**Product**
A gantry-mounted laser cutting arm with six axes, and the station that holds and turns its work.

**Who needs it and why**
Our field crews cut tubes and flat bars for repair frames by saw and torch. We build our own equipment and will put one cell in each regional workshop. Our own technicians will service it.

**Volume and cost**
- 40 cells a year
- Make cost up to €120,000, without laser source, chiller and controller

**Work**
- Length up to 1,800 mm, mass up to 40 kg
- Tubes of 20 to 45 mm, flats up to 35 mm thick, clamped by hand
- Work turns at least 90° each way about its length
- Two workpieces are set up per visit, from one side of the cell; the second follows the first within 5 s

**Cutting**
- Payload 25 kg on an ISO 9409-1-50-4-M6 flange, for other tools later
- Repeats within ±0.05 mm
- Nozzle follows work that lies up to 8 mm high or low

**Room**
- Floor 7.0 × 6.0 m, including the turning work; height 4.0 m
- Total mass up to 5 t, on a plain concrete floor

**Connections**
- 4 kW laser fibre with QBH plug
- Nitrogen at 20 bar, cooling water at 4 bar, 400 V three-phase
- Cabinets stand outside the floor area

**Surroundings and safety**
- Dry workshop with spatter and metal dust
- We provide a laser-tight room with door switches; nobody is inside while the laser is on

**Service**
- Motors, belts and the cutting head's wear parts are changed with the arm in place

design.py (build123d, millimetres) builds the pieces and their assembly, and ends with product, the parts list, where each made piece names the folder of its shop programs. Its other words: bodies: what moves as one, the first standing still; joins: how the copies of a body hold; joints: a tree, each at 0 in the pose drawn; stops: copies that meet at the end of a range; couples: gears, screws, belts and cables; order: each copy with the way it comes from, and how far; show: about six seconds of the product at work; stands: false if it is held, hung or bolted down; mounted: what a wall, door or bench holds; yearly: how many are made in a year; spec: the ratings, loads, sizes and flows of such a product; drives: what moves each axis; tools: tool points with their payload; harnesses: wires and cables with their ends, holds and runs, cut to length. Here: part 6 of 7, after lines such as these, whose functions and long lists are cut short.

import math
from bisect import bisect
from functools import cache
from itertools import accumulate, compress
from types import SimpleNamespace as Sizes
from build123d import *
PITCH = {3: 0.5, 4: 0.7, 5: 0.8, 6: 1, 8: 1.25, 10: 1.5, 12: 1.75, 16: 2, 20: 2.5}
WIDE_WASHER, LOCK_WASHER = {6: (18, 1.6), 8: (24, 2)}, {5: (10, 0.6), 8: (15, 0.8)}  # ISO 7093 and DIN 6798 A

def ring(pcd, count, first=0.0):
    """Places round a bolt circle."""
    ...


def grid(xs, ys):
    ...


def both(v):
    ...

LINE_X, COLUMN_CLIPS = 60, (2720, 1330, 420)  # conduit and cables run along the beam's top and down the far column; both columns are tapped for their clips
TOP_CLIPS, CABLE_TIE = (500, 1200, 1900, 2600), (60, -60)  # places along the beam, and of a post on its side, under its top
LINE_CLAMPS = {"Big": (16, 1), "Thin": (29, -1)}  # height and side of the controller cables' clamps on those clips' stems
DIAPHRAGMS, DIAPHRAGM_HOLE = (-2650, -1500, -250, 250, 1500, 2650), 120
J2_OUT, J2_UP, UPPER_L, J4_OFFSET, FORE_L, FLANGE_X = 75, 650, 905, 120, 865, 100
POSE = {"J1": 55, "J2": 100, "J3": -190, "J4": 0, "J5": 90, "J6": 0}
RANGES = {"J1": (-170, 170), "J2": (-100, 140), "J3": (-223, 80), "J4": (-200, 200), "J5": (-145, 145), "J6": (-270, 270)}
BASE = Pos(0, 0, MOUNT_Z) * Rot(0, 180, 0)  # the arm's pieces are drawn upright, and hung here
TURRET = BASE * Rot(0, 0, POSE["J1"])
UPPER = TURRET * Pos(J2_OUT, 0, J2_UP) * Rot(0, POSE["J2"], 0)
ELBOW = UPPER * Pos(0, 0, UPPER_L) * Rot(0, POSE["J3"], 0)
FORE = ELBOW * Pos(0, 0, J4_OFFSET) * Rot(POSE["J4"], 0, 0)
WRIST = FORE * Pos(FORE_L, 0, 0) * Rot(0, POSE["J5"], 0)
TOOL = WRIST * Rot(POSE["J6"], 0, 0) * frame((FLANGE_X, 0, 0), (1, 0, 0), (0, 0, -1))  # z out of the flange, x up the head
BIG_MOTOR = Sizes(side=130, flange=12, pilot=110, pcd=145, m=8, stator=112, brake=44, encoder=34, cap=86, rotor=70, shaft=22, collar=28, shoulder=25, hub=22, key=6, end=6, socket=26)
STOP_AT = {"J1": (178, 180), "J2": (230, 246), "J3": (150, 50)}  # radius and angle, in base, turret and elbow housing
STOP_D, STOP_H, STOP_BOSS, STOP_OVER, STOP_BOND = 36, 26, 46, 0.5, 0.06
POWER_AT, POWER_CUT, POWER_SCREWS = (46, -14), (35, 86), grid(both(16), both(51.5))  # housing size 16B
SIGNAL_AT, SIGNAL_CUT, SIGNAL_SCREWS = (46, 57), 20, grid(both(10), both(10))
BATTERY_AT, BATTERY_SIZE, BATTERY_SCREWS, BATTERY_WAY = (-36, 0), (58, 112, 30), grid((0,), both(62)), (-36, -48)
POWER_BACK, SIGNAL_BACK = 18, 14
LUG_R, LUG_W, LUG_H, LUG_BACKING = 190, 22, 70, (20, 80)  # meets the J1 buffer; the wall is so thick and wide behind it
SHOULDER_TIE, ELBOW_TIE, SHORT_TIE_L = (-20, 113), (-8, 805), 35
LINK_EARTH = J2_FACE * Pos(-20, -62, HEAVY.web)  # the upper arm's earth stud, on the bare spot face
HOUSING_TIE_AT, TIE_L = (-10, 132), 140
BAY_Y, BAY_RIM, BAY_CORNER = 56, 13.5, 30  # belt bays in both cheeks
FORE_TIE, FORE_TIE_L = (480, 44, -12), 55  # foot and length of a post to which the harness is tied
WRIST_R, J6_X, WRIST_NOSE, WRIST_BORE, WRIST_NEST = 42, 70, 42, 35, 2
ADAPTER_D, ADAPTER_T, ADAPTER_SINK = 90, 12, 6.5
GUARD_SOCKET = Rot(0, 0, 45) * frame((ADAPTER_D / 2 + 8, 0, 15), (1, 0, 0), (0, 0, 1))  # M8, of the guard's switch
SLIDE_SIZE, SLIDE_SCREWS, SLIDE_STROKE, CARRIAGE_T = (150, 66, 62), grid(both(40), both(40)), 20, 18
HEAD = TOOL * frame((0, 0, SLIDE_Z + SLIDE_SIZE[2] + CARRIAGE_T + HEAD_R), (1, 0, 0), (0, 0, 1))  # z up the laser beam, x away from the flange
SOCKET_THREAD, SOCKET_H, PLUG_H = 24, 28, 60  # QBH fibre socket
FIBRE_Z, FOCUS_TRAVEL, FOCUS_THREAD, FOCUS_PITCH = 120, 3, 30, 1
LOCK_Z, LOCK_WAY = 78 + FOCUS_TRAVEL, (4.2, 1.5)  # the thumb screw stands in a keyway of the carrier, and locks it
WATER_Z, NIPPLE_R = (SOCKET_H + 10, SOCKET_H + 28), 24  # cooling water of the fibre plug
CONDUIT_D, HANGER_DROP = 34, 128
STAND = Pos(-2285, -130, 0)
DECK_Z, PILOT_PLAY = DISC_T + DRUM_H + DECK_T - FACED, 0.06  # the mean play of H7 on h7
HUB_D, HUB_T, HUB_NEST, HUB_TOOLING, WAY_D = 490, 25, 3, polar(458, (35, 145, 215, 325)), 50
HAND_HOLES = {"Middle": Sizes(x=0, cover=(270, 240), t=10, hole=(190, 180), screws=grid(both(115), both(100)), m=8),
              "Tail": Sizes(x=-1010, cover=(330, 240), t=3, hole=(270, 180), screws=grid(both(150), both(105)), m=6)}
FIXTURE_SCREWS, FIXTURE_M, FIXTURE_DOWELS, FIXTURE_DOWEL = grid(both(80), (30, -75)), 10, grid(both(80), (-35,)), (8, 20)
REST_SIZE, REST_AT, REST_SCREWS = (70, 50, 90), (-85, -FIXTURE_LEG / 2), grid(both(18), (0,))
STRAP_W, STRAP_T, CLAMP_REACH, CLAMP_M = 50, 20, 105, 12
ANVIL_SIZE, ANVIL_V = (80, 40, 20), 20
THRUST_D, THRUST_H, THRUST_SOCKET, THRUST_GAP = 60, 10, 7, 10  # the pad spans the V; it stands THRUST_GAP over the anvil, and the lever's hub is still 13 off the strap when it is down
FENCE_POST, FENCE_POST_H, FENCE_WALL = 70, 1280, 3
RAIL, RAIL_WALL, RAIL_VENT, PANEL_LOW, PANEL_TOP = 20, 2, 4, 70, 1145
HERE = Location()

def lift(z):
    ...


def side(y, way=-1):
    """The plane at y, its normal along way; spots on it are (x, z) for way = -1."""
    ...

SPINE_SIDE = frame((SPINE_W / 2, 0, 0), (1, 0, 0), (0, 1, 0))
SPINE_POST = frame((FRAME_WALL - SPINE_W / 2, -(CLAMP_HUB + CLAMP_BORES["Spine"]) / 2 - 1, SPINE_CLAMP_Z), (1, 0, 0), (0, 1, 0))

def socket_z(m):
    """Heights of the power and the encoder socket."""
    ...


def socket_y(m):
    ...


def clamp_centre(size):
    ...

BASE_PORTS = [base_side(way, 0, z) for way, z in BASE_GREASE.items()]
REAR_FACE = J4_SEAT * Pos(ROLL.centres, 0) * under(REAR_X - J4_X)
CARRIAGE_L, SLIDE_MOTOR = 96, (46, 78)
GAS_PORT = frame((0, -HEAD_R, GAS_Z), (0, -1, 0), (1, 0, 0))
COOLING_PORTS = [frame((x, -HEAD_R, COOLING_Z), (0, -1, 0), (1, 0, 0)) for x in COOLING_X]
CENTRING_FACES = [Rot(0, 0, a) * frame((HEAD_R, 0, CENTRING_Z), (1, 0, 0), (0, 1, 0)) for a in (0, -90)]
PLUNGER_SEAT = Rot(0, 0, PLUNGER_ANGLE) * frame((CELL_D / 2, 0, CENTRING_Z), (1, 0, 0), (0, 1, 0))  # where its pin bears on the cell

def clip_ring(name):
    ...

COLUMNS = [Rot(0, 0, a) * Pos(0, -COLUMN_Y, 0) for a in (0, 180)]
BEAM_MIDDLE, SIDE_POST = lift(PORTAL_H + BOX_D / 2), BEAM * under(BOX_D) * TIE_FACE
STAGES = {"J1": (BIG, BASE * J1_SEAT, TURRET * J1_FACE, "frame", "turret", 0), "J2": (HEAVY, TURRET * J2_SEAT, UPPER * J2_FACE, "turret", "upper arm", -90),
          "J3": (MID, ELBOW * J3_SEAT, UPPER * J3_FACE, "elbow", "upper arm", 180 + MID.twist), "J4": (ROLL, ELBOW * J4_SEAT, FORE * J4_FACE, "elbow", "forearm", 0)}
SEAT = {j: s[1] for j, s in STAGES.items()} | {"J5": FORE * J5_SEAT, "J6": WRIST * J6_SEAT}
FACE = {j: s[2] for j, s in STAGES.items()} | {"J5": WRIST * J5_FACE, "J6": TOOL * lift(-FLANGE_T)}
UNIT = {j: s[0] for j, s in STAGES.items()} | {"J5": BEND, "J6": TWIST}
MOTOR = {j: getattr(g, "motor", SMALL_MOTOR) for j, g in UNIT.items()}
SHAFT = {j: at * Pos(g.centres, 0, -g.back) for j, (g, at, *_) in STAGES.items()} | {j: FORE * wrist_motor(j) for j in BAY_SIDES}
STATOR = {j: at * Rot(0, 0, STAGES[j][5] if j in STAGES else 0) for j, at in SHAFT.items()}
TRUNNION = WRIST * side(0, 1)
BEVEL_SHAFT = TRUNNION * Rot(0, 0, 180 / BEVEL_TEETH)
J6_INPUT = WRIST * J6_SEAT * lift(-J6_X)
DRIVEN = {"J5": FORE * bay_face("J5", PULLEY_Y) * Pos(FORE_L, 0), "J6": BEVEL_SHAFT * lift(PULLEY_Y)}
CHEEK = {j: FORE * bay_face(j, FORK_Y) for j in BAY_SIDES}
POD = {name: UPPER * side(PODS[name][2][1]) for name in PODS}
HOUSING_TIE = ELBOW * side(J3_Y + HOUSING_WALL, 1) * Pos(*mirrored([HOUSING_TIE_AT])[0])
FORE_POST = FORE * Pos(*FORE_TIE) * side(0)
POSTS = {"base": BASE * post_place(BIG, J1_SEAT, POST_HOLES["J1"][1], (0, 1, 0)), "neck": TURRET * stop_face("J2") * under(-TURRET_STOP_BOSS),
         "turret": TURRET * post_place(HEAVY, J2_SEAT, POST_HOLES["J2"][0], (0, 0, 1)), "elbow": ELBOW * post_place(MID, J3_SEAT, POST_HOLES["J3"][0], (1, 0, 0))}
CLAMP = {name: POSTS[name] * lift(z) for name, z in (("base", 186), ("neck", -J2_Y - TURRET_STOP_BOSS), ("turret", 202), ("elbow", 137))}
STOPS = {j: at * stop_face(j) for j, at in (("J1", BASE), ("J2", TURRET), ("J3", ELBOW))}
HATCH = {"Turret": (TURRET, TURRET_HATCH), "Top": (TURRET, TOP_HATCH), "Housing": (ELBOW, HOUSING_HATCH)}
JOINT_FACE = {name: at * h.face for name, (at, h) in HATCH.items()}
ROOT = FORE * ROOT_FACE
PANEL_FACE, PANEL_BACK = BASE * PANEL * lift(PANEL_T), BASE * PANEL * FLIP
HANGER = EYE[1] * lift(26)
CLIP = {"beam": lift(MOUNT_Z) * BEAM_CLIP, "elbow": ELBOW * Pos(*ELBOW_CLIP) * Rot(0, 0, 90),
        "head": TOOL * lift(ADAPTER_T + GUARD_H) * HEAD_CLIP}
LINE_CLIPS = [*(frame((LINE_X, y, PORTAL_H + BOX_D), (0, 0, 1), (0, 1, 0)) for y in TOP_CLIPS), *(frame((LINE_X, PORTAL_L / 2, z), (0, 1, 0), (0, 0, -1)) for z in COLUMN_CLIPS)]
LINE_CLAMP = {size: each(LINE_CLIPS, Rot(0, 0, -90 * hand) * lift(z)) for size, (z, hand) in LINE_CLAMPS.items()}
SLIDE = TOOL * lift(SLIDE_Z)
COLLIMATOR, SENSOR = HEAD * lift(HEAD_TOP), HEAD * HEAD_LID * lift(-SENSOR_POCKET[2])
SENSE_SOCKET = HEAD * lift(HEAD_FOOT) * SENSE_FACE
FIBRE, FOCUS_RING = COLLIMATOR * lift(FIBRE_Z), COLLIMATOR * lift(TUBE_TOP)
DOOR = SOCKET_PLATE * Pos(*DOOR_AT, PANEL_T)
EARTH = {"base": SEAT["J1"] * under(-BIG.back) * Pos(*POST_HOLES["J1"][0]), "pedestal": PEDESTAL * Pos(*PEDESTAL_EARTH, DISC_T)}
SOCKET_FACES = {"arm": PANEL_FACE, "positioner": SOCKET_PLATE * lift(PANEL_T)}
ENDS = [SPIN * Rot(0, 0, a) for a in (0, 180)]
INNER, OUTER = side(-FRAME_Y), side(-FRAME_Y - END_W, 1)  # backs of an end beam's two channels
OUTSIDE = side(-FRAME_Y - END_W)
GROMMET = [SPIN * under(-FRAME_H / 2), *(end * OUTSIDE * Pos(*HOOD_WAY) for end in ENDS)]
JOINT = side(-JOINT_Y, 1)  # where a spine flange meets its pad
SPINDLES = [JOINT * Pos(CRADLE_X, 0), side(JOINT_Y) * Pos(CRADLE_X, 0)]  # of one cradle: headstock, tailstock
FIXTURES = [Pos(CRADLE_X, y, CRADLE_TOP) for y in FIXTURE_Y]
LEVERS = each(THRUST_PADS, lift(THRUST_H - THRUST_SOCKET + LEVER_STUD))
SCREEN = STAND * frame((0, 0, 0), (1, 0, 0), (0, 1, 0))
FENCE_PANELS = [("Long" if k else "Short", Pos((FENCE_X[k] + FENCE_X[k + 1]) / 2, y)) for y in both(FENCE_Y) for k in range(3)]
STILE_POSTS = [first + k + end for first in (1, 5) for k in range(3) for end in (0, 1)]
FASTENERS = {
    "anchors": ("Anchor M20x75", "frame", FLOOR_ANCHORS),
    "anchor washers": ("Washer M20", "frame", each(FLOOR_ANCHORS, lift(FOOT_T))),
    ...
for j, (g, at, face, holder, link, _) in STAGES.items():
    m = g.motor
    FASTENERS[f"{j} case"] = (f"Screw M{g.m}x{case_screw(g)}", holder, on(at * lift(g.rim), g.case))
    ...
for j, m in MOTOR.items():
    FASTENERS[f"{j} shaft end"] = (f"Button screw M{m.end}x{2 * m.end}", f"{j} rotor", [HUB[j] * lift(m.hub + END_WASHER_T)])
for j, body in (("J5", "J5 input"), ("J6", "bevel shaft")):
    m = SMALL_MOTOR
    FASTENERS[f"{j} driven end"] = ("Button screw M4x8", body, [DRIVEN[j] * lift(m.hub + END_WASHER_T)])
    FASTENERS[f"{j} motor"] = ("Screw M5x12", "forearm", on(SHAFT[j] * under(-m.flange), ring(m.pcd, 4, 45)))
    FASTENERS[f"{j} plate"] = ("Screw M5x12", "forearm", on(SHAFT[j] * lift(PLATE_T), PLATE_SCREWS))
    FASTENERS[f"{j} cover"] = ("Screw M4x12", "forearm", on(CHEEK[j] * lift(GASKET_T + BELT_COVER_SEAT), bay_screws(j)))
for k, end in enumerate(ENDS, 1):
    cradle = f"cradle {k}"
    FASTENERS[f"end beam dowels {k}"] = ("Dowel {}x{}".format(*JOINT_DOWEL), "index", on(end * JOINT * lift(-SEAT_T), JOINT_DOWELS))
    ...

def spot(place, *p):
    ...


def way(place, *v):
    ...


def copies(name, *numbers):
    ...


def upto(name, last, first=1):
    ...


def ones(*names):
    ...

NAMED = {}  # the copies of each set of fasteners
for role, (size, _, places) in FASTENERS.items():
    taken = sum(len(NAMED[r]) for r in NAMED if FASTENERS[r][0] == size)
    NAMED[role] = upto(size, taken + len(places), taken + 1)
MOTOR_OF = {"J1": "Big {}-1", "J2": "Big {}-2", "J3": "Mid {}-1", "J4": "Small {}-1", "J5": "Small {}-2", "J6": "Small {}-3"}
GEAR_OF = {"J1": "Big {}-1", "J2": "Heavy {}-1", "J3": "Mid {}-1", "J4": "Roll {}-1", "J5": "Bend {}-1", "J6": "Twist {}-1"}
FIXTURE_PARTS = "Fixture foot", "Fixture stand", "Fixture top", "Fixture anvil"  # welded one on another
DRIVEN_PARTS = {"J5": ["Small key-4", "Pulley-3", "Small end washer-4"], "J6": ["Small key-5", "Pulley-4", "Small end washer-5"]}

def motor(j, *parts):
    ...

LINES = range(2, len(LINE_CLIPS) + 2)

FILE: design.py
def line_clamp(size, n):
    """The copy that sits on Beam clip-n."""
    return f"{size} harness clamp-{n + 2 if size == 'Big' else n - 1}"


def gear(j, *parts):
    """J2 shares its pinion, wheel and seal with J1."""
    return [(MOTOR_OF if j == "J2" and p in ("pinion", "wheel", "seal") else GEAR_OF)[j].format(p) for p in parts]


DRIVER = {**{j: gear(j, "pinion")[0] for j in STAGES}, "J5": "Pulley-1", "J6": "Pulley-2"}
BODIES = {
    "frame": ["Foot plate-1"],
    "turret": [*ones("Turret", "Turret gasket", "Turret cover", "Top gasket", "Top cover", "Conduit hanger", "Hanger gate"), *copies("Big harness clamp", 2, 3), *upto("Turret post", 2), *upto("Eye bolt", 2),
               *upto("Grease plug", 2), *copies("Taper plug", 3, 4), *upto("Big clamp plate", 3), "Stop pin-2", "Stop buffer-2",
               *gear("J1", "reducer output", "cable tube"), *gear("J2", "reducer case", "seal"), *motor("J2")],
    "upper arm": [*ones("Upper arm", "Shoulder gasket", "Shoulder cover", "Elbow gasket", "Elbow cover"), *upto("Short tie post", 2), *upto("Heavy clamp plate", 3), *upto("Mid clamp plate", 3),
                  *gear("J2", "reducer output", "cable tube"), *gear("J3", "reducer output", "cable tube")],
    "elbow": [*ones("Elbow housing", "Housing gasket", "Housing cover", "Housing cap", "Elbow clip", "Small harness clamp", "Elbow post", "Long tie post"), *copies("Grease plug", 3, 4),
              "Taper plug-5", "Stop pin-3", "Stop buffer-3", *gear("J3", "reducer case", "seal"), *gear("J4", "reducer case", "seal"), *motor("J3"), *motor("J4")],
    "forearm": [*ones("Forearm", "Forearm hub", "Fork cap", "J5 gasket", "J5 cover", "J6 gasket", "J6 cover", "J5 belt", "J6 belt", "Wrist bearing outer", "Middle tie post"), *upto("Motor plate", 2),
                *gear("J4", "reducer output", "cable tube"), *gear("J5", "reducer case"), *motor("J5"), *motor("J6")],
    "wrist": [*ones("Wrist housing", "Trunnion", "Wave washer", "Wrist bearing inner"), *upto("Shaft bearing outer", 2), *gear("J5", "reducer output"), *gear("J6", "reducer case")],
    "tool": [*ones("Tool flange", "Adapter", "Collision guard", "Head bracket", "Head clip", "Slide body", "Slide motor"), *gear("J6", "reducer output")],
    "head": [*ones("Slide carriage", "Head body", "Collimator tube", "Focus lens", "Collimating lens", "Thumb screw", "Drawer", "Cover glass", "Glass ring", "Nozzle cone", "Ceramic ring", "Ring nut",
                   "Nozzle", "Gas fitting", "Cable gland", "Coax gland", "Sensor board", "Sensor lid", "Lens cell", "Spring plunger", "Sense probe", "Sense socket", "Ceramic seal"),
             *upto("Centring screw", 2), *upto("Lens ring", 2), *upto("Head seal", 3), *upto("Board spacer", 2), *upto("Water fitting", 2)],
    "focus ring": ones("Focus ring"),
    "fibre end": ones("Socket carrier", "Fibre socket", "Fibre plug"),
    **{f"{j} rotor": [*motor(j, "rotor", "key", "end washer"), DRIVER[j]] for j in MOTOR_OF},
    **{f"{j} input": gear(j, "reducer input", "wheel") for j in STAGES},
    "J5 input": [*gear("J5", "reducer input"), *DRIVEN_PARTS["J5"]],
    "J6 input": [*gear("J6", "reducer input"), "Mitre gear-2", "Mitre key-2"],
    "bevel shaft": [*ones("Bevel shaft", "Mitre gear", "Mitre key", "Bearing spacer", "Pulley spacer"), *upto("Shaft bearing inner", 2), *DRIVEN_PARTS["J6"]],
    "index": [*ones("Index gear output", "Hub plate", "Spine", "Riser", "Riser lid", "Screen", "Spine grommet", "Spine cover", "Spine harness clamp"), "Elbow post-2",
              *(c for name in ("End beam cap", "Gear pad", "Hood post", "Screen brace") for c in upto(name, 4)),
              *(c for name in ("Beam grommet", "Riser gable", "Spine flange", "Joint pad", "End beam inner", "End beam outer", "Headstock case", "Tailstock case", "Motor hood", "Mast shoe", "Screen mast",
                                "Middle cover", "Tail cover") for c in upto(name, 2))],
    **{f"cradle {k}": [*(f"{name}-{k}" for name in ("Headstock spindle", "Tailstock spindle", "Cradle beam")),
                       *(c for name in ("Cradle cheek", *FIXTURE_PARTS, "Fixture rest", "Fixture strap") for c in upto(name, 2 * k, 2 * k - 1))] for k in (1, 2)},
    **{f"clamp {n}": [f"Clamping lever-{n}", f"Thrust pad-{n}"] for n in range(1, 5)},
}
for role, (_, body, _) in FASTENERS.items():
    BODIES[body] += NAMED[role]


def hinge(name, carrier, body, place, axis=(0, 0, 1), **more):
    return {"name": name, "type": "hinge", "on": carrier, "moves": body, "at": spot(place), "axis": way(place, *axis), **more}


def main_axis(j, carrier, body, place, axis):
    return hinge(j, carrier, body, place, axis, range=[end - POSE[j] for end in RANGES[j]])


CARRIER = {**{j: s[3] for j, s in STAGES.items()}, "J5": "forearm", "J6": "forearm"}

LEVER_ENDS = [round(360 * rise / PITCH[CLAMP_M]) for rise in (-THRUST_GAP, REST_SIZE[2] - ANVIL_SIZE[1] - THRUST_H - THRUST_GAP)]
# J1 to J3 have hard stops. The controller ends the wrist's ranges, and keeps the arm off beam, screen and itself, which each axis alone could meet
JOINTS = [
    main_axis("J1", "frame", "turret", FACE["J1"], (0, 0, 1)),
    main_axis("J2", "turret", "upper arm", UPPER, (0, 1, 0)),
    main_axis("J3", "upper arm", "elbow", ELBOW, (0, 1, 0)),
    main_axis("J4", "elbow", "forearm", FACE["J4"], (0, 0, 1)),
    main_axis("J5", "forearm", "wrist", WRIST, (0, 1, 0)),
    main_axis("J6", "wrist", "tool", TOOL, (0, 0, 1)),
    {"name": "head height", "type": "slide", "on": "tool", "moves": "head", "at": spot(SLIDE, 0, 0, SLIDE_SIZE[2] - 20), "axis": way(HEAD), "range": list(both(SLIDE_STROKE / 2))},
    hinge("focus ring", "head", "focus ring", FOCUS_RING, range=list(both(360 * FOCUS_TRAVEL / FOCUS_PITCH))),
    {"name": "focus", "type": "slide", "on": "head", "moves": "fibre end", "at": spot(COLLIMATOR, 0, 0, LOCK_Z), "axis": way(HEAD), "range": list(both(FOCUS_TRAVEL)),
     "holds_by": ones("Thumb screw", "Socket carrier")},
    hinge("index", "frame", "index", STAND * lift(DECK_Z), range=[0, 180]),
    *(hinge(f"cradle {k}", "index", f"cradle {k}", end * SPINDLES[0], range=[-360, 360]) for k, end in enumerate(ENDS, 1)),
    *(hinge(f"clamp {n}", f"cradle {(n + 1) // 2}", f"clamp {n}", at, type="screw", pitch=PITCH[CLAMP_M], range=LEVER_ENDS) for n, at in enumerate(LEVERS, 1)),
    *(hinge(f"{j} rotor", CARRIER[j], f"{j} rotor", SHAFT[j]) for j in MOTOR_OF),
    *(hinge(f"{j} input", CARRIER[j], f"{j} input", SEAT[j]) for j in ("J1", "J2", "J3", "J4", "J5")),
    hinge("J6 input", "wrist", "J6 input", SEAT["J6"]),
    hinge("bevel shaft", "wrist", "bevel shaft", TRUNNION * lift(BAY_Y)),
]
LUG_ENDS = both(180 - math.degrees(math.asin((LUG_W + STOP_D) / 2 / STOP_AT["J1"][0])))
HARD_STOPS = [{"joint": j, "at": round(end - POSE[j], 1), "between": [link, f"Stop buffer-{k}"]}
              for k, (j, link) in enumerate(zip(STOPS, ones("Turret", "Upper arm", "Upper arm")), 1)
              for end in (LUG_ENDS if j == "J1" else (RANGES[j][0] - STOP_OVER, RANGES[j][1] + STOP_OVER))]
LEVER_STOPS = [{"joint": f"clamp {n}", "at": end, "between": [f"Thrust pad-{n}", f"Fixture {name}-{n}"]} for n in range(1, 5) for end, name in zip(LEVER_ENDS, ("anvil", "strap"))]
COUPLES = [
    *({"follows": f"{j} input", "drive": j, "ratio": g.ratio * (1 if j == "J2" else -1), "between": gear(j, "reducer input", "reducer output"), "unit": True} for j, g in UNIT.items()),
    *({"follows": f"{j} rotor", "drive": f"{j} input", "ratio": -g.wheel / g.pinion, "between": gear(j, "pinion", "wheel")} for j, (g, *_) in STAGES.items()),
    {"follows": "J5 rotor", "drive": "J5 input", "between": ["Pulley-1", "Pulley-3"], "belt": "J5 belt-1"},
    {"follows": "bevel shaft", "drive": "J6 input", "ratio": -1, "between": copies("Mitre gear", 1, 2)},
    # the bevel shaft also turns with J5, which the controller makes up for at the J6 motor
    {"follows": "J6 rotor", "drive": "bevel shaft", "between": ["Pulley-2", "Pulley-4"], "belt": "J6 belt-1"},
    {"follows": "focus", "drive": "focus ring", "ratio": -FOCUS_PITCH / 360, "between": ones("Socket carrier", "Focus ring")},
]
# at the joint: rated and peak torque, the lesser of the motor's through its gearing and the reducer's own; speed
RATINGS = {"J1": (1176, 2940, 205), "J2": (1400, 3500, 205), "J3": (490, 1225, 260), "J4": (75, 210, 415), "J5": (63, 137, 415), "J6": (35, 90, 880)}
DRIVES = [
    *({"joint": j, "by": motor(j, "stator", "rotor"), "rated": rated, "peak": peak, "speed": speed, "brake": True, **({"with": "J5"} if j == "J6" else {})} for j, (rated, peak, speed) in RATINGS.items()),
    {"joint": "head height", "by": ones("Slide body", "Slide carriage"), "rated": 200, "peak": 600, "speed": 100, "brake": True},
    {"joint": "index", "by": ones("Index gear case", "Index gear output"), "rated": 2300, "peak": 7000, "speed": 85, "brake": True},
    *({"joint": f"cradle {k}", "by": [f"Headstock case-{k}", f"Headstock spindle-{k}"], "rated": 900, "peak": 2450, "speed": 70, "brake": True} for k in (1, 2)),
]


def joined(how, one, others):
    return [[other, one, how] for other in others]


JOINS = [
    *(j for k in (1, 2) for j in [*joined("weld", f"Column-{k}", [f"Foot plate-{k}", f"Cap plate-{k}", *upto("Gusset", 10 * k, 10 * k - 9)]),
                                  *joined("weld", f"Foot plate-{k}", upto("Gusset", 10 * k, 10 * k - 9))]),
    *joined("weld", "Beam bottom-1", [*ones("Beam top", "Robot pad"), *copies("Cap plate", 3, 4), *upto("Diaphragm", len(DIAPHRAGMS)), *upto("Beam end", 2)]),
    *joined("weld", "Beam top-1", ["Top rib-1", *upto("Beam end", 2), *upto("Seam strap", 2)]), *joined("weld", "Beam bottom-1", upto("Seam strap", 2)),
    *joined("press", "Mount plate-1", NAMED["base dowels"]), *joined("press", "Tool flange-1", NAMED["tool dowel"]),
    *([*gear(j, "cable tube", "reducer output"), "glue"] for j in STAGES),
    *([*gear(j, "seal"), housing, "press"] for j, housing in zip(STAGES, ones("Base", "Turret", "Elbow housing", "Elbow housing"))),
    ["Fork cap-1", "Forearm-1", "press"], ["Wrist bearing outer-1", "Forearm-1", "glue"], *joined("press", "Forearm-1", NAMED["root dowels"]),
    *([*NAMED[f"{j} dowel"], *gear(j, "reducer output"), "press"] for j in STAGES), ["Housing cap-1", "Elbow housing-1", "press"],
    *joined("crimp", "Riser-1", NAMED["riser nuts"]),
    *([nut, f"Fence post-{post}", "crimp"] for k, post in enumerate(STILE_POSTS) for nut in NAMED[f"post nuts {k}"]),
    ["Spine grommet-1", "Spine-1", "press"], *([f"Beam grommet-{k}", f"End beam outer-{k}", "press"] for k in (1, 2)),
    *joined("press", "Trunnion-1", ones("Wrist bearing inner", "Shaft bearing outer")),
    ["Conduit hanger-1", "Eye bolt-2", "linked"], *([f"Stop buffer-{k}", f"Stop pin-{k}", "glue"] for k in (1, 2, 3)), ["Sense probe-1", "Nozzle cone-1", "press"],
    ["Big harness clamp-1", "Base post-1", "clamp"], *([f"Big harness clamp-{k + 1}", f"Turret post-{k}", "clamp"] for k in (1, 2)), ["Small harness clamp-1", "Elbow post-1", "clamp"],
    ["Spine harness clamp-1", "Elbow post-2", "clamp"],
    *([line_clamp(size, n), f"Beam clip-{n}", "clamp"] for n in LINES for size in LINE_CLAMPS),
    *joined("weld", "Pedestal drum-1", [*ones("Pedestal disc", "Pedestal deck", "Socket plate"), *upto("Pedestal rib", 8)]), *joined("weld", "Pedestal disc-1", ["Socket plate-1", *upto("Pedestal rib", 8)]),
    ["Socket plate-1", "Pedestal deck-1", "weld"], *joined("press", "Hub plate-1", NAMED["index dowel"]),
    *joined("weld", "Spine-1", [*ones("Hub plate", "Riser"), *upto("Spine flange", 2)]), *(j for other in ones("Riser", "Riser lid") for j in joined("weld", other, upto("Riser gable", 2))),
    *([f"{upper}-{n}", f"{lower}-{n}", "weld"] for n in range(1, 5) for lower, upper in zip(FIXTURE_PARTS, FIXTURE_PARTS[1:])),
    *(j for k in (1, 2) for j in [*joined("weld", f"End beam inner-{k}", [f"End beam outer-{k}", f"Joint pad-{k}", f"Gear pad-{2 * k}", *upto("End beam cap", 2 * k, 2 * k - 1)]),
                                  [f"Gear pad-{2 * k - 1}", f"End beam outer-{k}", "weld"], *joined("press", f"Joint pad-{k}", NAMED[f"end beam dowels {k}"]),
                                  *joined("press", f"Cradle cheek-{2 * k - 1}", NAMED[f"headstock dowels {k}"]), *joined("press", f"Cradle beam-{k}", NAMED[f"cradle {k} dowels"]),
                                  *joined("weld", f"Cradle beam-{k}", upto("Cradle cheek", 2 * k, 2 * k - 1)), [f"Screen mast-{k}", f"Mast shoe-{k}", "weld"]]),
    *([f"Fence post-{n}", f"Fence foot-{n}", "weld"] for n in range(1, 9)), *([f"Post cap-{n}", f"Fence post-{n}", "press"] for n in range(1, 9)),
]
PANEL_PARTS = []  # stiles, rails and mesh of each fence panel
for k, (kind, _) in enumerate(FENCE_PANELS):
    n = sum(other == kind for other, _ in FENCE_PANELS[:k + 1])
    PANEL_PARTS.append((upto("Fence stile", 2 * k + 2, 2 * k + 1), upto(f"{kind} rail", 2 * n, 2 * n - 1), f"{kind} mesh-{n}"))
    JOINS += [[rail, other, "weld"] for rail in PANEL_PARTS[-1][1] for other in (*PANEL_PARTS[-1][0], PANEL_PARTS[-1][2])]


# ---------------------------------------------------------------- order of assembly
def put(names, place=HERE, travel=60, v=(0, 0, 1)):
    """The copies come from the side that v points to in place."""
    return {"put": [names] if isinstance(names, str) else names, "from": way(place, *v), "travel": travel}


def fix(role, travel=None, entry=None):
    """A set of fasteners; with entry, they are first brought in sideways from there."""
    size, _, places = FASTENERS[role]
    step = put(NAMED[role], places[0], travel or (int(size.rpartition("x")[2]) if "x" in size else 40) + 12)
    return {"put": step["put"], "path": [[step["travel"] * v for v in step["from"]], entry]} if entry else step


def group(name, first, *steps):
    return {"group": name, "steps": [{"put": [first] if isinstance(first, str) else first}, *steps]}


FRONT, BACK, ALONG, BEHIND, ACROSS = (0, 0, 1), (0, 0, -1), (1, 0, 0), (-1, 0, 0), (0, 1, 0)


def keyed(place, key, hub, washer, role):
    return [put(key, place, 10, ALONG), put(hub, place, 30), put(washer, place, 10), fix(role)]


def motor_group(j, *more):
    return group(f"{j} motor", motor(j, "stator", "rotor", "brake", "encoder"), *more, *keyed(SHAFT[j], *motor(j, "key"), DRIVER[j], *motor(j, "end washer"), f"{j} shaft end"))


def stage_steps(j, plugs=()):
    """Seal, reducer with its wheel, tube and dowel, and motor with its pinion."""
    g, at = UNIT[j], SEAT[j]
    return [put(gear(j, "seal"), at, g.floor + 20),
            group(f"{j} reducer", gear(j, "reducer case", "reducer output", "reducer input"), put(gear(j, "wheel"), at, 20, BACK), fix(f"{j} wheel")),
            put(f"@{j} reducer", at, g.floor + 40), fix(f"{j} case"), put(gear(j, "cable tube"), at, g.face + g.back + 10), fix(f"{j} dowel"),
            motor_group(j), put(f"@{j} motor", at, 330, BACK), fix(f"{j} motor"), *([put(plugs, at, 20, BACK)] if plugs else [])]


def stop_steps(j):
    k = list(STOPS).index(j) + 1
    return [group(f"{j} stop", f"Stop pin-{k}", put(f"Stop buffer-{k}", STOPS[j], 30)), put(f"@{j} stop", STOPS[j], 70)]


def socket_steps(k, name):
    face = SOCKET_FACES[name]
    return [put(f"Power socket-{k}", face, 30), fix(f"{name} power"), put(f"Signal socket-{k}", face, 30), fix(f"{name} signal")]


def column_steps(k):
    at = COLUMNS[k - 1]
    return [group(f"column {k}", f"Foot plate-{k}", put(f"Column-{k}"), put(upto("Gusset", 10 * k, 10 * k - 9)), put(f"Cap plate-{k}")), put(f"@column {k}", at, 120)]


def belt_steps(j, k):
    return [motor_group(j, put(f"Motor plate-{k}", SHAFT[j], 40), fix(f"{j} motor")), put(f"@{j} motor", SHAFT[j], 130), fix(f"{j} plate"),
            *keyed(DRIVEN[j], *DRIVEN_PARTS[j], f"{j} driven end"), {"put": [f"{j} belt-1"], "in_place": "wound"}]  # the endless belt goes on with its second pulley, and is tensioned by the motor plate


def cover_steps(name, place):
    return [put(f"{name} gasket-1", place, 60), put(f"{name} cover-1", place, 70), fix(f"{name} cover", 60)]


def end_steps(k):
    end, caps = ENDS[k - 1], upto("End beam cap", 2 * k, 2 * k - 1)
    return [group(f"end beam {k}", f"End beam inner-{k}", put(caps, end * INNER, 220), put(f"End beam outer-{k}", end * INNER, 120), put(f"Gear pad-{2 * k - 1}", end * INNER),
                  put([f"Joint pad-{k}", f"Gear pad-{2 * k}"], end * JOINT), fix(f"end beam dowels {k}")),
            put(f"@end beam {k}", end * INNER), fix(f"end beam {k}")]


def fixture_group(n):
    foot, *others = (f"{name}-{n}" for name in FIXTURE_PARTS)
    return group(f"fixture {n}", foot, *map(put, others))


def stand_screws(k):
    """Those inside a stand's channel come in from its open side."""
    step, inside = fix(f"cradle {k} stands", entry=[150 * v for v in way(ENDS[k - 1], 0, -1, 0)]), [y < 0 for _, y in FIXTURE_SCREWS] * len(FIXTURES)
    return [step | {"put": list(compress(step["put"], inside))}, put([screw for screw, shut in zip(step["put"], inside) if not shut], HERE, 32)]


def cradle_steps(k):
    """The cradle is hung on its tailstock, and the headstock pushed through the end beam and drawn onto its dowels by the cheek's screws."""
    end, pair = ENDS[k - 1], lambda name: upto(name, 2 * k, 2 * k - 1)
    out, cheeks = end * OUTSIDE, pair("Cradle cheek")
    return [put([f"Tailstock case-{k}", f"Tailstock spindle-{k}"], end * SPINDLES[1], 90), fix(f"tailstock {k}", 50, [0, 0, 400]),
            group(f"cradle {k}", f"Cradle beam-{k}", put(cheeks[0], out), put(cheeks[1], out, 60, BACK), fix(f"cradle {k} dowels"), fix(f"headstock dowels {k}")),
            {"put": [f"@cradle {k}"], "path": [[2 * HUB_NEST * v for v in way(out)], [0, 0, 700]]}, fix(f"cradle {k} tail"),
            put([f"Headstock case-{k}", f"Headstock spindle-{k}"], out, 300), fix(f"cradle {k} head"), fix(f"headstock {k}"),
            put(pair("Hood post"), out, 20), fixture_group(2 * k - 1), put(f"@fixture {2 * k - 1}"), fixture_group(2 * k), put(f"@fixture {2 * k}"), *stand_screws(k),
            put(pair("Fixture rest")), put(pair("Fixture strap")), fix(f"cradle {k} straps"), put(pair("Clamping lever"), HERE, 90),
            {"put": pair("Thrust pad"), "path": [[0, 0, -THRUST_SOCKET - 1], way(end, 0, 80, 0)]}]


def screen_steps(k):
    out = ENDS[k - 1] * OUTSIDE
    return [put(f"Beam grommet-{k}", out, 20), *(step for name in HAND_HOLES for step in (put(f"{name} cover-{k}", out, 20), fix(f"{name} cover {k}"))),
            fix(f"beam earth washer {k}", 10), fix(f"beam earth {k}"),
            group(f"hood {k}", f"Motor hood-{k}", fix(f"hood earth {k}"), fix(f"hood earth washer {k}", 15), fix(f"hood earth nut {k}", 15)), put(f"@hood {k}", out, 160), fix(f"hood {k}"),
            group(f"mast {k}", f"Mast shoe-{k}", put(f"Screen mast-{k}", out)), put(f"@mast {k}", out), fix(f"shoe {k}")]


def fence_steps():
    steps = []
    for n in range(1, 9):
        steps += [group(f"post {n}", f"Fence foot-{n}", put(f"Fence post-{n}"), *(fix(f"post nuts {k}", 20) for k, post in enumerate(STILE_POSTS) if post == n)),
                  put(f"@post {n}"), put(f"Fence clip-{2 * n - 1}", HERE, FENCE_POST_H), put(f"Fence clip-{2 * n}", HERE, 250)]
    steps += [put(upto("Post cap", 8)), fix("fence anchors"), fix("fence nuts")]
    for k, (stiles, bars, mesh) in enumerate(PANEL_PARTS):
        steps += [group(f"panel {k + 1}", stiles[0], put(bars, HERE, 40, ACROSS), put(stiles[1], HERE, 40, ACROSS), put(mesh, side(0), 20)),
                  put(f"@panel {k + 1}", HERE, PANEL_TOP), *(fix(f"stile {n}", entry=[0, 100, 0]) for n in (2 * k, 2 * k + 1))]
    return steps


# J1's motor and the mount plate's shims are reached with the arm taken down by brackets on its base; every other motor, belt and board comes out under its cover.
# J1 to J3 are greased through their plugs, J4 to J6 for life. Grease and shims aren't drawn
ARM_STEPS = [
    *stage_steps("J1"), *(put(f"Taper plug-{k}", BASE * at, 20) for k, at in enumerate(BASE_PORTS, 1)), *stop_steps("J1"),
    put("Base post-1", POSTS["base"], 20), put("Big harness clamp-1", POSTS["base"], 40), fix("base earth washer", 10), fix("base earth"),
    group("panel", "Connector panel-1", *socket_steps(1, "arm"),
          put("Battery box-1", PANEL_FACE), fix("battery box"), put(upto("Board standoff", 4), PANEL_BACK, 15), put("Encoder board-1", PANEL_BACK, 90), fix("encoder board")),
    put("Turret-1", TURRET), put(upto("Big clamp plate", 3), TURRET, 470), fix("J1 output", 470), *stop_steps("J2"), put(copies("Taper plug", 3, 4), SEAT["J2"], 20),
    group("neck post", "Turret post-1", put("Big harness clamp-2", POSTS["neck"], 150)),
    {"put": ["@neck post"], "path": [way(POSTS["neck"], 0, 0, 14), way(TURRET, 0, 0, 65), way(POSTS["neck"], 0, 0, 260)]},
    *stage_steps("J2", upto("Grease plug", 2)), put("Turret post-2", SEAT["J2"], 280, BACK), put("Big harness clamp-3", SEAT["J2"], 180, BACK),
    put("Upper arm-1", FACE["J2"], 80), put(upto("Heavy clamp plate", 3), FACE["J2"]), fix("J2 output"), fix("link earth washer", 10), fix("link earth"),
    group("elbow", "Elbow housing-1", *stage_steps("J4"), *stage_steps("J3", copies("Grease plug", 3, 4)), *stop_steps("J3"), put("Long tie post-1", HOUSING_TIE, 240),
          put("Taper plug-5", SEAT["J3"], 20), put("Elbow post-1", POSTS["elbow"], 150), put("Small harness clamp-1", CLAMP["elbow"], 30)),
    put("@elbow", FACE["J3"], 70, BACK), put(upto("Mid clamp plate", 3), FACE["J3"]), fix("J3 output"), put(upto("Short tie post", 2), FACE["J2"], 20),
    put("Forearm hub-1", ROOT, 20), fix("J4 output"), group("forearm", "Forearm-1", fix("root dowels")), put("@forearm", ROOT, 40), fix("root washers", 30), fix("root screws"),
    {"put": ["Middle tie post-1"], "path": [[16 * v for v in way(FORE_POST)], [500 * v for v in way(FACE["J4"])]]}, put("Fork cap-1", FACE["J4"], 200),
    put(gear("J5", "reducer case", "reducer output", "reducer input"), SEAT["J5"], 60, BACK), fix("J5 case"),
    group("J6 reducer", gear("J6", "reducer case", "reducer output", "reducer input"), put("Mitre key-2", J6_INPUT, 10, ALONG), put("Mitre gear-2", J6_INPUT, 25, BACK), fix("input mitre")),
    group("wrist", "Wrist housing-1", put("@J6 reducer", J6_INPUT, 80), fix("J6 case"), put("Tool flange-1", TOOL, 20), fix("tool flange")),
    {"put": ["@wrist"], "path": [[(WRIST_NEST + 1) * v for v in way(TRUNNION)], [160 * v for v in way(FACE["J4"])]]},
    group("trunnion", "Trunnion-1", put(ones("Shaft bearing inner", "Shaft bearing outer"), TRUNNION, 15, BACK), put("Bevel shaft-1", TRUNNION, 70, BACK),
          put("Bearing spacer-1", TRUNNION, 60), put("Wave washer-1", TRUNNION, 30), put(copies("Shaft bearing inner", 2) + copies("Shaft bearing outer", 2), TRUNNION, 30), put("Pulley spacer-1", TRUNNION, 20),
          put("Mitre key-1", BEVEL_SHAFT, 10, ALONG), put("Mitre gear-1", TRUNNION, 25, BACK), fix("shaft mitre"), put(ones("Wrist bearing inner", "Wrist bearing outer"), TRUNNION, 50)),
    put("@trunnion", TRUNNION, 70), fix("trunnion"),
    *belt_steps("J5", 1), *belt_steps("J6", 2),
    put("@panel", PANEL_FACE, 100), fix("panel"), *cover_steps("J5", CHEEK["J5"]), *cover_steps("J6", CHEEK["J6"]),
    *(step for name in HATCH for step in cover_steps(name, JOINT_FACE[name])), put("Housing cap-1", ELBOW * REAR_FACE, 20), fix("pad screws"),
    *cover_steps("Elbow", POD["Elbow"]), *cover_steps("Shoulder", POD["Shoulder"]), put("Eye bolt-1", TURRET, 30),
    group("hanger", ones("Conduit hanger", "Hanger gate"),
          {"put": ["Eye bolt-2"], "path": [way(HANGER, 0, 5, 6), way(HANGER, 0, 0, 11), way(HANGER, 0, 60, 0)], "aside": {"Hanger gate-1": way(HANGER, 0, -22, 0)}}), put("@hanger", TURRET, 30),
]
HEAD_STEPS = [
    group("lens cell", "Lens cell-1", put("Focus lens-1", HEAD, 30), put("Lens ring-1", HEAD, 20)), put("@lens cell", HEAD, 25),
    *(put(f"Centring screw-{k}", HEAD * face, 20) for k, face in enumerate(CENTRING_FACES, 1)), put("Spring plunger-1", HEAD * PLUNGER_SEAT, 25),
    group("collimator", "Collimator tube-1", put("Collimating lens-1", HEAD, 25, BACK), put("Lens ring-2", HEAD, 20, BACK)), put("@collimator", HEAD, 20), fix("collimator"),
    put("Socket carrier-1", HEAD, 35), put("Thumb screw-1", HEAD, 12, ALONG), put("Focus ring-1", HEAD, 40), *(fix(f"focus ring {k}") for k in range(3)), put(ones("Fibre socket", "Fibre plug"), HEAD, 20),
    group("drawer", "Drawer-1", put("Head seal-1", HEAD, 15), put("Cover glass-1", HEAD, 15), put("Glass ring-1", HEAD, 10), put("Head seal-2", HEAD, 10, BACK)), put("@drawer", HEAD, 60, ALONG), fix("drawer"),
    fix("water plug"), put(upto("Water fitting", 2), HEAD * GAS_PORT, 15), put("Coax gland-1", HEAD, 15, BACK),
    group("cone", "Nozzle cone-1", put("Sense probe-1", HEAD, 30, BACK), put("Sense socket-1", SENSE_SOCKET, 15), put("Head seal-3", HEAD, 10)), put("@cone", HEAD, 20, BACK), fix("cone"),
    group("ceramic", "Ceramic ring-1", put("Ceramic seal-1", HEAD, 10)), put("@ceramic", HEAD, 20, BACK), put("Ring nut-1", HEAD, 30, BACK), put("Nozzle-1", HEAD, 15, BACK),
    put("Gas fitting-1", HEAD * GAS_PORT, 15), put("Cable gland-1", HEAD, 15), put(upto("Board spacer", 2), SENSOR, 25), put("Sensor board-1", SENSOR, 25), fix("sensor board"),
]
ORDER = [
    *column_steps(1), *column_steps(2),
    group("pedestal", "Pedestal disc-1", put("Pedestal drum-1"), put(upto("Pedestal rib", 8)), put("Socket plate-1"), put("Pedestal deck-1")), put("@pedestal"),
    put("Long tie post-2", HERE, 700), fix("pedestal earth washer", 10), fix("pedestal earth"), *socket_steps(2, "positioner"),
    fix("anchors"), fix("jacks"), fix("anchor washers", 60), fix("anchor nuts", 60),  # left loose until the beam is bolted, so that the feet find their places in their wide holes
    group("beam", "Beam bottom-1", put(upto("Diaphragm", len(DIAPHRAGMS)), HERE, 200), put(upto("Beam end", 2), HERE, 200), put("Beam top-1", HERE, 170), put("Top rib-1"),
          put("Seam strap-1", HERE, 20, BEHIND), put("Seam strap-2", HERE, 20, ALONG), put(["Robot pad-1", *copies("Cap plate", 3, 4)], HERE, 40, BACK)),
    put("@beam"), fix("cap bolts"), fix("cap washers", 50), fix("cap nuts", 50),
    put("Middle tie post-2", SIDE_POST, 15),
    *(step for n, at in zip(LINES, LINE_CLIPS) for step in (
        group(f"line clip {n}", f"Beam clip-{n}", *(put(line_clamp(size, n), at, 50, BACK) for size in ("Thin", "Big"))), put(f"@line clip {n}", at, 15))),
    put("Mount plate-1", BASE), fix("mount plate"), fix("base dowels"),
    group("arm", "Base-1", *ARM_STEPS), put("@arm", BASE), fix("base rear", entry=[500, 0, 0]), fix("base front", entry=[-500, 0, 0]),
    fix("tool dowel"), put("Adapter-1", TOOL, 20), fix("adapter"), put("Collision guard-1", TOOL, 20), fix("guard"), put("Head bracket-1", TOOL, 20), fix("bracket"),
    put(ones("Slide body", "Slide motor", "Slide carriage"), TOOL, 20), fix("slide"),
    group("head", "Head body-1", *HEAD_STEPS), put("@head", TOOL, 20), fix("head"),
    *(put(f"{name.capitalize()} clip-1", at, 15) for name, at in CLIP.items()),
    put("Sensor lid-1", SENSOR, 20), fix("sensor lid"),
    put(ones("Index gear case", "Index gear output"), HERE, 420), fix("index case"),
    group("spine", "Spine-1", put("Hub plate-1", HERE, 40, BACK), *(put(f"Spine flange-{k}", end * INNER) for k, end in enumerate(ENDS, 1)), put("Riser-1"), put(upto("Riser gable", 2)), put("Riser lid-1"),
          fix("index dowel"), put("Spine grommet-1", GROMMET[0], 45), put("Elbow post-2", SPINE_POST, 310), put("Spine harness clamp-1", SPINE_POST, 180)),
    put("@spine"), fix("index hub"), *end_steps(1), *end_steps(2), *cradle_steps(1), *cradle_steps(2), *screen_steps(1), *screen_steps(2),
    put("Spine cover-1", SPINE_SIDE, 20), fix("spine cover"), put("Door gasket-1", DOOR), put("Pedestal door-1", DOOR), fix("door"), put(upto("Screen brace", 4)), fix("braces"),
    fix("riser nuts", 20), put("Screen-1", SCREEN, 30), *map(fix, ("riser washers", "riser screws", "mast washers", "mast screws")),
    put("Slag tray-1", HERE, 400, ALONG), *fence_steps(),
]

# ---------------------------------------------------------------- wiring
# The controller, the laser source and the gas supply stand in cabinets of their own, beyond the far column.
# Their stop chain cuts the amplifiers, drops the brakes, and switches off laser and gas; the stop button and the collision guard's two contacts (24 V, 10 mA) lie in it,
# and so do the switches of the room's doors. The laser is enabled only while the index axis's safety encoder holds the screen at 0 or 180 degrees, between the stations.
# 400 V three-phase from one amplifier a motor: J1, J2 11 A; J3 5 A; J4 to J6 1.5 A; index 7 A; cradles 3 A. By the power sockets.
# Every earth comes by a power socket's leading PE terminals, which also bond its housing and, through the housing's screws, its panel.
# Base and upper arm have earth studs; turret, elbow housing and forearm are earthed through the flanges of their motors.
# 24 V from one brake output a motor, 0.9 A at most. All wires that lie beside the motors' phases are insulated for 600 V.
# 24 V, 0.15 A by the signal socket and F1 to a converter on the encoder board, which gives the arm's encoders 5 V, 0.6 A, and 4.9 V at the wrist; the signal cable's AWG24 cores lose 0.15 V.
# Each encoder's pair goes to its amplifier's serial input.
# 6 V from the battery box, 0.2 mA: keeps the counts through F2 and D2. The positioner's encoders are fed and buffered from the cabinet.
# Nitrogen at 20 bar, switched by a valve in the gas cabinet, and 1.5 l/min of chilled water, through the head's body and then the fibre plug: through the conduit.
# The water's 27.5 m of 6 mm bore lose 0.7 of its 4 bar.
# 48 V, 2.5 A for the slide's motor, and 12 V, 10 mA for the sensor board: from the height controller, through the conduit.
def end(copy, by, place, at, out, row=None, **more):
    return {"on": copy, "by": by, "at": spot(place, *at), "out": way(place, *out), **({"row": way(place, *row)} if row else {}), **more}


def held(how, copy, place, at, along):
    return {how: copy, "at": spot(place, *at), "along": way(place, *along)}


def clamped(name, size, k):
    return held("by", f"{size} harness clamp-{k}", CLAMP[name] * clamp_centre(size), (0, 0, 0), ACROSS)


def led(place, *points):
    return [spot(place, *p) for p in points]


def outside(at, out):
    return {"by": "open", "at": list(at), "out": list(out)}


PHASES = {"U": "brown", "V": "black", "W": "grey", "PE": "green-yellow"}
BRAKE = {"BK+": "red", "BK-": "blue"}
ENCODER_CORES = ("red", "black", "white", "green", "orange", "grey")


EARTH_WIRE = "2.5 mm2 flex green-yellow"


def earth_ring(role, size, face, out):
    return end(NAMED[role][0], f"ring M{size}", face, (0, 0, LOCK_WASHER[size][1]), out, FRONT)


def socket_backs(k, name):
    """The contacts behind a pair of sockets."""
    power, signal = (SOCKET_FACES[name] * Pos(*at, -back) for at, back in ((POWER_AT, POWER_BACK), (SIGNAL_AT, SIGNAL_BACK)))
    pins = lambda face, spots: {str(n): spot(face, *p, 0) for n, p in enumerate(spots, 1)}
    earths = {f"PE{n}": spot(power, 0, y, 0) for n, y in enumerate(both(39), 1)}
    return (end(f"Power socket-{k}", "ferrule", power, (0, 0, 0), BACK, pins=pins(power, [p[::-1] for p in grid(range(-31, 33, 7), (-10.5, -3.5, 3.5, 10.5))]) | earths),
            end(f"Signal socket-{k}", "solder", signal, (0, 0, 0), BACK, pins=pins(signal, ring(14, 12) + ring(6.5, 5))))


def motor_plugs(j):
    m, out = MOTOR[j], ALONG if j in ("J2", "J3", "J6") else BEHIND
    power, encoder = ((0.6 * m.socket * out[0], y, z) for y, z in zip(socket_y(m), socket_z(m)))
    label = "a label with the axis's number"
    return {f"{j} power": end(*motor(j, "stator"), "Mega-Fit 2x3" if m is BIG_MOTOR else "Mini-Fit 2x3", STATOR[j], power, out, FRONT, keyed=label),
            f"{j} encoder": end(*motor(j, "encoder"), "Micro-Fit 2x3", STATOR[j], encoder, out, FRONT, keyed=label),
            f"{j} board": {"board": "Encoder board-1", "ref": j, "keyed": label}}


def motor_wires(j, k):
    size, amps, brake = {130: ("AWG14", 11, "AWG16"), 100: ("0.75 mm2", 5, "AWG22"), 60: ("0.5 mm2", 1.5, "AWG22")}[MOTOR[j].side]
    cores = [(net, f"{size} flex 600 V {colour}", amps * (net != "PE")) for net, colour in PHASES.items()] + [(net, f"{brake} flex 600 V {colour}", 0.9) for net, colour in BRAKE.items()]
    return [["PE", "splice.1", f"{j} power.{n}", wire, load] if net == "PE" else [f"{j} {net}", f"power.{6 * k + n}", f"{j} power.{n}", wire, load] for n, (net, wire, load) in enumerate(cores, 1)]


def encoder_wires(j):
    return [[net, f"{j} board.{n}", f"{j} encoder.{n}", f"AWG26 PTFE 600 V {ENCODER_CORES[n - 1]}", 0.1] for n, net in ((1, "+5V"), (2, "GND"), (5, "VBAT"), (6, "GND"))]

def encoder_pair(j):
    return {"kind": "2x0.08 screened robot cable", "from": f"{j} board", "to": f"{j} encoder", "cores": [[f"SD{j[1]}{sign}", n, n, ENCODER_CORES[int(n) - 1], 0.02] for n, sign in zip("34", "+-")]}


def signal_cable(start, finish, nets, first=1, mm2=0.14):
    cores = [[net, str(first + n), str(n + 1), colour, 0.1] for n, (net, colour) in enumerate(zip(nets, ENCODER_CORES))]
    return {"kind": f"{len(nets)}x{mm2} screened robot cable", "from": start, "to": finish, "cores": cores}


def motor_cable(kind, start, finish, name, amps, first=1, earth=None):
    cores = [["PE", earth or str(first + n), str(n + 1), colour, 0] if net == "PE" else [f"{name} {net}", str(first + n), str(n + 1), colour, amps if net in PHASES else 0.9]
             for n, (net, colour) in enumerate((PHASES | BRAKE).items())]
    return {"kind": kind, "from": start, "to": finish, "cores": cores}


def braided(*via):
    return {"via": list(via), "cover": "braid"}


# Across J1 to J4 the harness is a loose, greased bundle of single wires and thin pairs, clamped with each axis at mid-travel. On the stretches along the axes
# (400, 290, 290 and 490) it twists 425, 415, 520 and 410 degrees a metre each way; the pairs bear 570, and the wires 980 or more.
# Both tails to the connector panel lie in service loops, so that the panel comes 200 out of the hung base with everything plugged.
ARM_POWER, ARM_SIGNAL = socket_backs(1, "arm")
ARM_HARNESS = {
    "name": "Arm", "after": "Fork cap-1",
    "ends": {"power": ARM_POWER, "earth": earth_ring("base earth", 8, EARTH["base"], BEHIND), "splice": {"by": "splice", "at": spot(BASE, -70, 75, 120), "along": way(BASE)},
             "link earth": earth_ring("link earth", 5, UPPER * LINK_EARTH, ALONG),
             **{name: plug for j in MOTOR for name, plug in motor_plugs(j).items()}},
    "holds": {"base": clamped("base", "Big", 1), "neck": clamped("neck", "Big", 2), "turret": clamped("turret", "Big", 3), "elbow": clamped("elbow", "Small", 1),
              "fan": {"at": spot(BASE, -118, 48, 128), "along": way(BASE, -0.8, -0.6, 0)},
              "shoulder": held("tie", "Short tie post-1", UPPER, (-35, -260, SHOULDER_TIE[1]), (0, 0.5, 0.87)), "upper": held("tie", "Short tie post-2", UPPER, (-23, -186, 805), (0, -0.4, 0.92)),
              "nose": held("tie", "Long tie post-1", ELBOW, (HOUSING_TIE_AT[0], 0, J4_OFFSET), ALONG), "forearm": held("tie", "Middle tie post-1", FORE, (FORE_TIE[0], 0, 0), ALONG)},
    "runs": [
        braided("power", 455, *led(BASE, (-150, -50, 105), (-105, -75, 135), (-100, -125, 105), (-135, -115, 55), (-155, -55, 32), (-135, 5, 32)), "base"),
        braided("base", 320, *led(BASE, (-125, 35, 28), (-150, 85, 35), (-130, 128, 80), (-95, 105, 125)), "fan"), *(["fan", 90, f"{j} board"] for j in MOTOR),
        ["base", 140, *led(BASE, (-52, 40, 42), (-60, 70, 75)), "splice", 265, *led(BASE, (-65, 77, 190)), "earth"],
        braided("base", 215, *led(BASE, (-30, 38, 45), (5, 70, 105)), "J1 power"), braided("base", 170, *led(BASE, (10, 40, 40)), "J1 encoder"),
        ["base", 460, *led(BASE, (-35, 15, 44), (-6, 3, 90), (0, 0, 170), (0, 0, 370)), "neck"],
        braided("neck", 420, *led(TURRET, (25, 22, 500), (110, 70, 525), (195, 108, 570), (205, 122, 632)), "turret"),
        braided("turret", 435, *led(TURRET, (95, 124, 680), (20, 110, 740), (-70, 60, 740), (-112, 15, 695)), "J2 power"),
        braided("turret", 330, *led(TURRET, (95, 130, 668), (10, 135, 715), (-65, 112, 705)), "J2 encoder"),
        ["turret", 560, *led(TURRET, (108, 116, J2_UP), (80, 80, J2_UP), (J2_OUT, -60, J2_UP), (J2_OUT, -228, J2_UP)), *led(UPPER, (-12, -281, 40)), "shoulder"],
        ["shoulder", 105, *led(UPPER, (-30, -268, 82), (-15, -255, 64)), "link earth"],
        braided("shoulder", 725, *led(UPPER, (-45, -222, 180), (-45, -203, 330), (-30, -180, 480), (-20, -165, 620), (-22, -170, 740)), "upper"),
        ["upper", 450, *led(UPPER, (-14, -206, 862), (0, -160, UPPER_L)), *led(ELBOW, (0, -40, 0), (2, 55, 0), (7, 95, 18)), "elbow"],
        braided("elbow", 155, *led(ELBOW, (5, 98, 100), (-12, 70, 108), (-30, 42, 82)), "J3 power"), braided("elbow", 150, *led(ELBOW, (-8, 108, 110), (-34, 106, 86)), "J3 encoder"),
        braided("elbow", 220, *led(ELBOW, (16, 100, 125), (38, 75, 165), (58, 40, 158)), "J4 power"), braided("elbow", 215, *led(ELBOW, (12, 100, 130), (14, 72, 168), (16, 38, 152)), "J4 encoder"),
        braided("elbow", 230, *led(ELBOW, (3, 98, 112), (-30, 72, 140), (-56, 28, 130)), "nose"),
        ["nose", 495, *led(ELBOW, (95, 0, J4_OFFSET), (205, 0, J4_OFFSET)), *led(FORE, (400, 0, 0)), "forearm"],
        braided("forearm", 135, *led(FORE, (530, 15, 25)), "J6 power"), braided("forearm", 122, *led(FORE, (530, -20, 20)), "J6 encoder"),
        braided("forearm", 215, *led(FORE, (560, -8, 42), (625, -10, 40)), "J5 power"), braided("forearm", 210, *led(FORE, (555, 28, 40), (625, 33, 38)), "J5 encoder"),
    ],
    "wires": [*(wire for k, j in enumerate(MOTOR) for wire in motor_wires(j, k) + encoder_wires(j)), ["PE", "power.PE1", "splice.1", EARTH_WIRE], ["PE", "splice.1", "earth.1", EARTH_WIRE],
              ["PE", "splice.1", "link earth.1", "1.5 mm2 flex 600 V green-yellow"]],
    "cables": [encoder_pair(j) for j in MOTOR],
}
SIGNAL_NETS = ["VIN", "GND", *(f"SD{j[1]}{sign}" for j in MOTOR for sign in "+-"), "GND", "BAT_LOW"]
PANEL_HARNESS = {
    "name": "Signal tail", "after": "Encoder board-1",
    "ends": {"socket": ARM_SIGNAL, "board": {"board": "Encoder board-1", "ref": "J7"}},
    "runs": [{"via": ["socket", 115, *led(PANEL_BACK, (20, -50, 58)), "board"], "cover": "twisted"}],
    "wires": [[net, f"socket.{n}", f"board.{n}", f"AWG24 {'red' if n == 1 else 'black' if net == 'GND' else 'white' if n % 2 else 'green'}", 0.15 * (n < 3)] for n, net in enumerate(SIGNAL_NETS, 1)],
}
BATTERY_HARNESS = {
    "name": "Battery leads", "after": "Encoder board-1",
    "ends": {"box": end("Battery box-1", "lead", PANEL_FACE, (*BATTERY_WAY, 0), BACK, ALONG, pitch=2), "board": {"board": "Encoder board-1", "ref": "J8"}},
    "runs": [["box", 65, *led(PANEL_BACK, (BATTERY_WAY[0], 50, 5), (BATTERY_WAY[0], 54, 30)), "board"]],
    "wires": [["CELLS", "box.1", "board.1", "AWG24 red", 0.01], ["GND", "box.2", "board.2", "AWG24 black", 0.01]],
}


def portal_holds(size=None):
    """The conduit's clips along beam and column, or a cable's clamps on their stems."""
    return {f"line {n}": held("by", line_clamp(size, n), LINE_CLAMP[size][k] * clamp_centre(size), (0, 0, 0), (0, LINE_CLAMPS[size][1], 0)) if size
            else held("by", f"Beam clip-{n}", LINE_CLIPS[k] * clip_ring("beam"), (0, 0, 0), ALONG) for k, n in enumerate(LINES)}


def portal_run(corner, foot):
    """From the first clip to the floor; corner and foot: length and points over the beam's end, and out to the cabinets."""
    lengths = [b - a for a, b in zip(TOP_CLIPS, TOP_CLIPS[1:])] + [None] + [a - b for a, b in zip(COLUMN_CLIPS, COLUMN_CLIPS[1:])]
    return [item for n, length in enumerate(lengths, 2) for item in (f"line {n}", *([length + 2] if length else corner))] + [f"line {LINES[-1]}", *foot, "cabinets"]


FLOOR_Y, TO_PORTAL = 3600, (0, -1, 0)
CONTROLLER_CABLES = [
    {"name": f"Controller {name} cable",
     "ends": {"plug": end(f"{name.capitalize()} socket-1", by, PANEL_FACE, at, FRONT, ACROSS), "cabinets": outside((LINE_X + 16 * LINE_CLAMPS[size][1], FLOOR_Y, d / 2), TO_PORTAL)},
     "holds": {"side": held("tie", "Middle tie post-2", SIDE_POST, ((6 + d / 2) * LINE_CLAMPS[size][1], 0, 40), (0.2, 1, -0.3)), **portal_holds(size)},
     "runs": [["plug", *rise, "side", *over, *portal_run(corner, foot)]],
     "cables": [{"kind": kind, "d": d, "from": "plug", "to": "cabinets", "amps": amps}]}
    for name, by, at, kind, d, amps, size, rise, over, corner, foot in (
        ("power", "heavy-duty", (*POWER_AT, 28), "robot motor cable", 22, 11, "Big", [550, [420, -30, 2890], [430, 10, 3020], [340, 50, 3140]], [560, [240, 130, 3335], [140, 260, 3345]],
         [1062, [76, 2850, 3340], [66, 2990, 3332], [54, 3046, 3240], [44, 3026, 2980]], [845, [78, 3060, 230], [78, 3220, 70], [78, 3420, 14]]),
        ("signal", "M23 17", (*SIGNAL_AT, 22), "screened encoder cable", 11, 0.15, "Thin", [670, [440, -55, 2810], [475, -35, 2970], [360, 15, 3130]], [630, [220, 80, 3335], [90, 220, 3325]],
         [1066, [36, 2850, 3336], [24, 2990, 3328], [12, 3046, 3240], [0, 3030, 2980]], [850, [44, 3060, 230], [42, 3220, 60], [46, 3420, 8]]))]

SLIDE_SIDE = SLIDE * Pos(SLIDE_SIZE[0] / 2, SLIDE_MOTOR[0] / 2, SLIDE_SIZE[2] / 2)
CONDUIT = f"conduit {CONDUIT_D - 9}"  # both conduits are of the two-part, slit kind, so the fibre is laid in and taken out with its plug on
FIBRE_NIPPLES = [end("Fibre plug-1", "fitting", FIBRE, (0, -NIPPLE_R, z), (0, -1, 0)) for z in WATER_Z]
HEAD_NIPPLES = [end(f"Water fitting-{k}", "fitting", HEAD * at, (0, 0, 17), FRONT) for k, at in enumerate(COOLING_PORTS, 1)]
FAN = (-12, 140, 200)  # the conduit ends in the head's clip, and its lines part here
DRESS_HARNESS = {
    "name": "Dress pack", "after": "Head clip-1",
    "ends": {"cabinets": outside((2 * LINE_X + 10, FLOOR_Y, CONDUIT_D / 2), TO_PORTAL), "water in": HEAD_NIPPLES[1], "water out": FIBRE_NIPPLES[1],
             "fibre": end("Fibre plug-1", "lead", FIBRE, (0, 0, SOCKET_H + PLUG_H), FRONT), "gas": end("Gas fitting-1", "fitting", HEAD * GAS_PORT, (0, 0, 20), FRONT),
             "slide power": end("Slide motor-1", "M12 power 6", SLIDE_SIDE, (22, 0, 0), ACROSS), "slide encoder": end("Slide motor-1", "M12 8", SLIDE_SIDE, (60, 0, 0), ACROSS),
             "guard": end("Collision guard-1", "M8 4", TOOL * lift(ADAPTER_T) * GUARD_SOCKET, (0, 0, 0), FRONT), "sensor": {"board": "Sensor board-1", "ref": "J1", "fitted_in_place": True}},
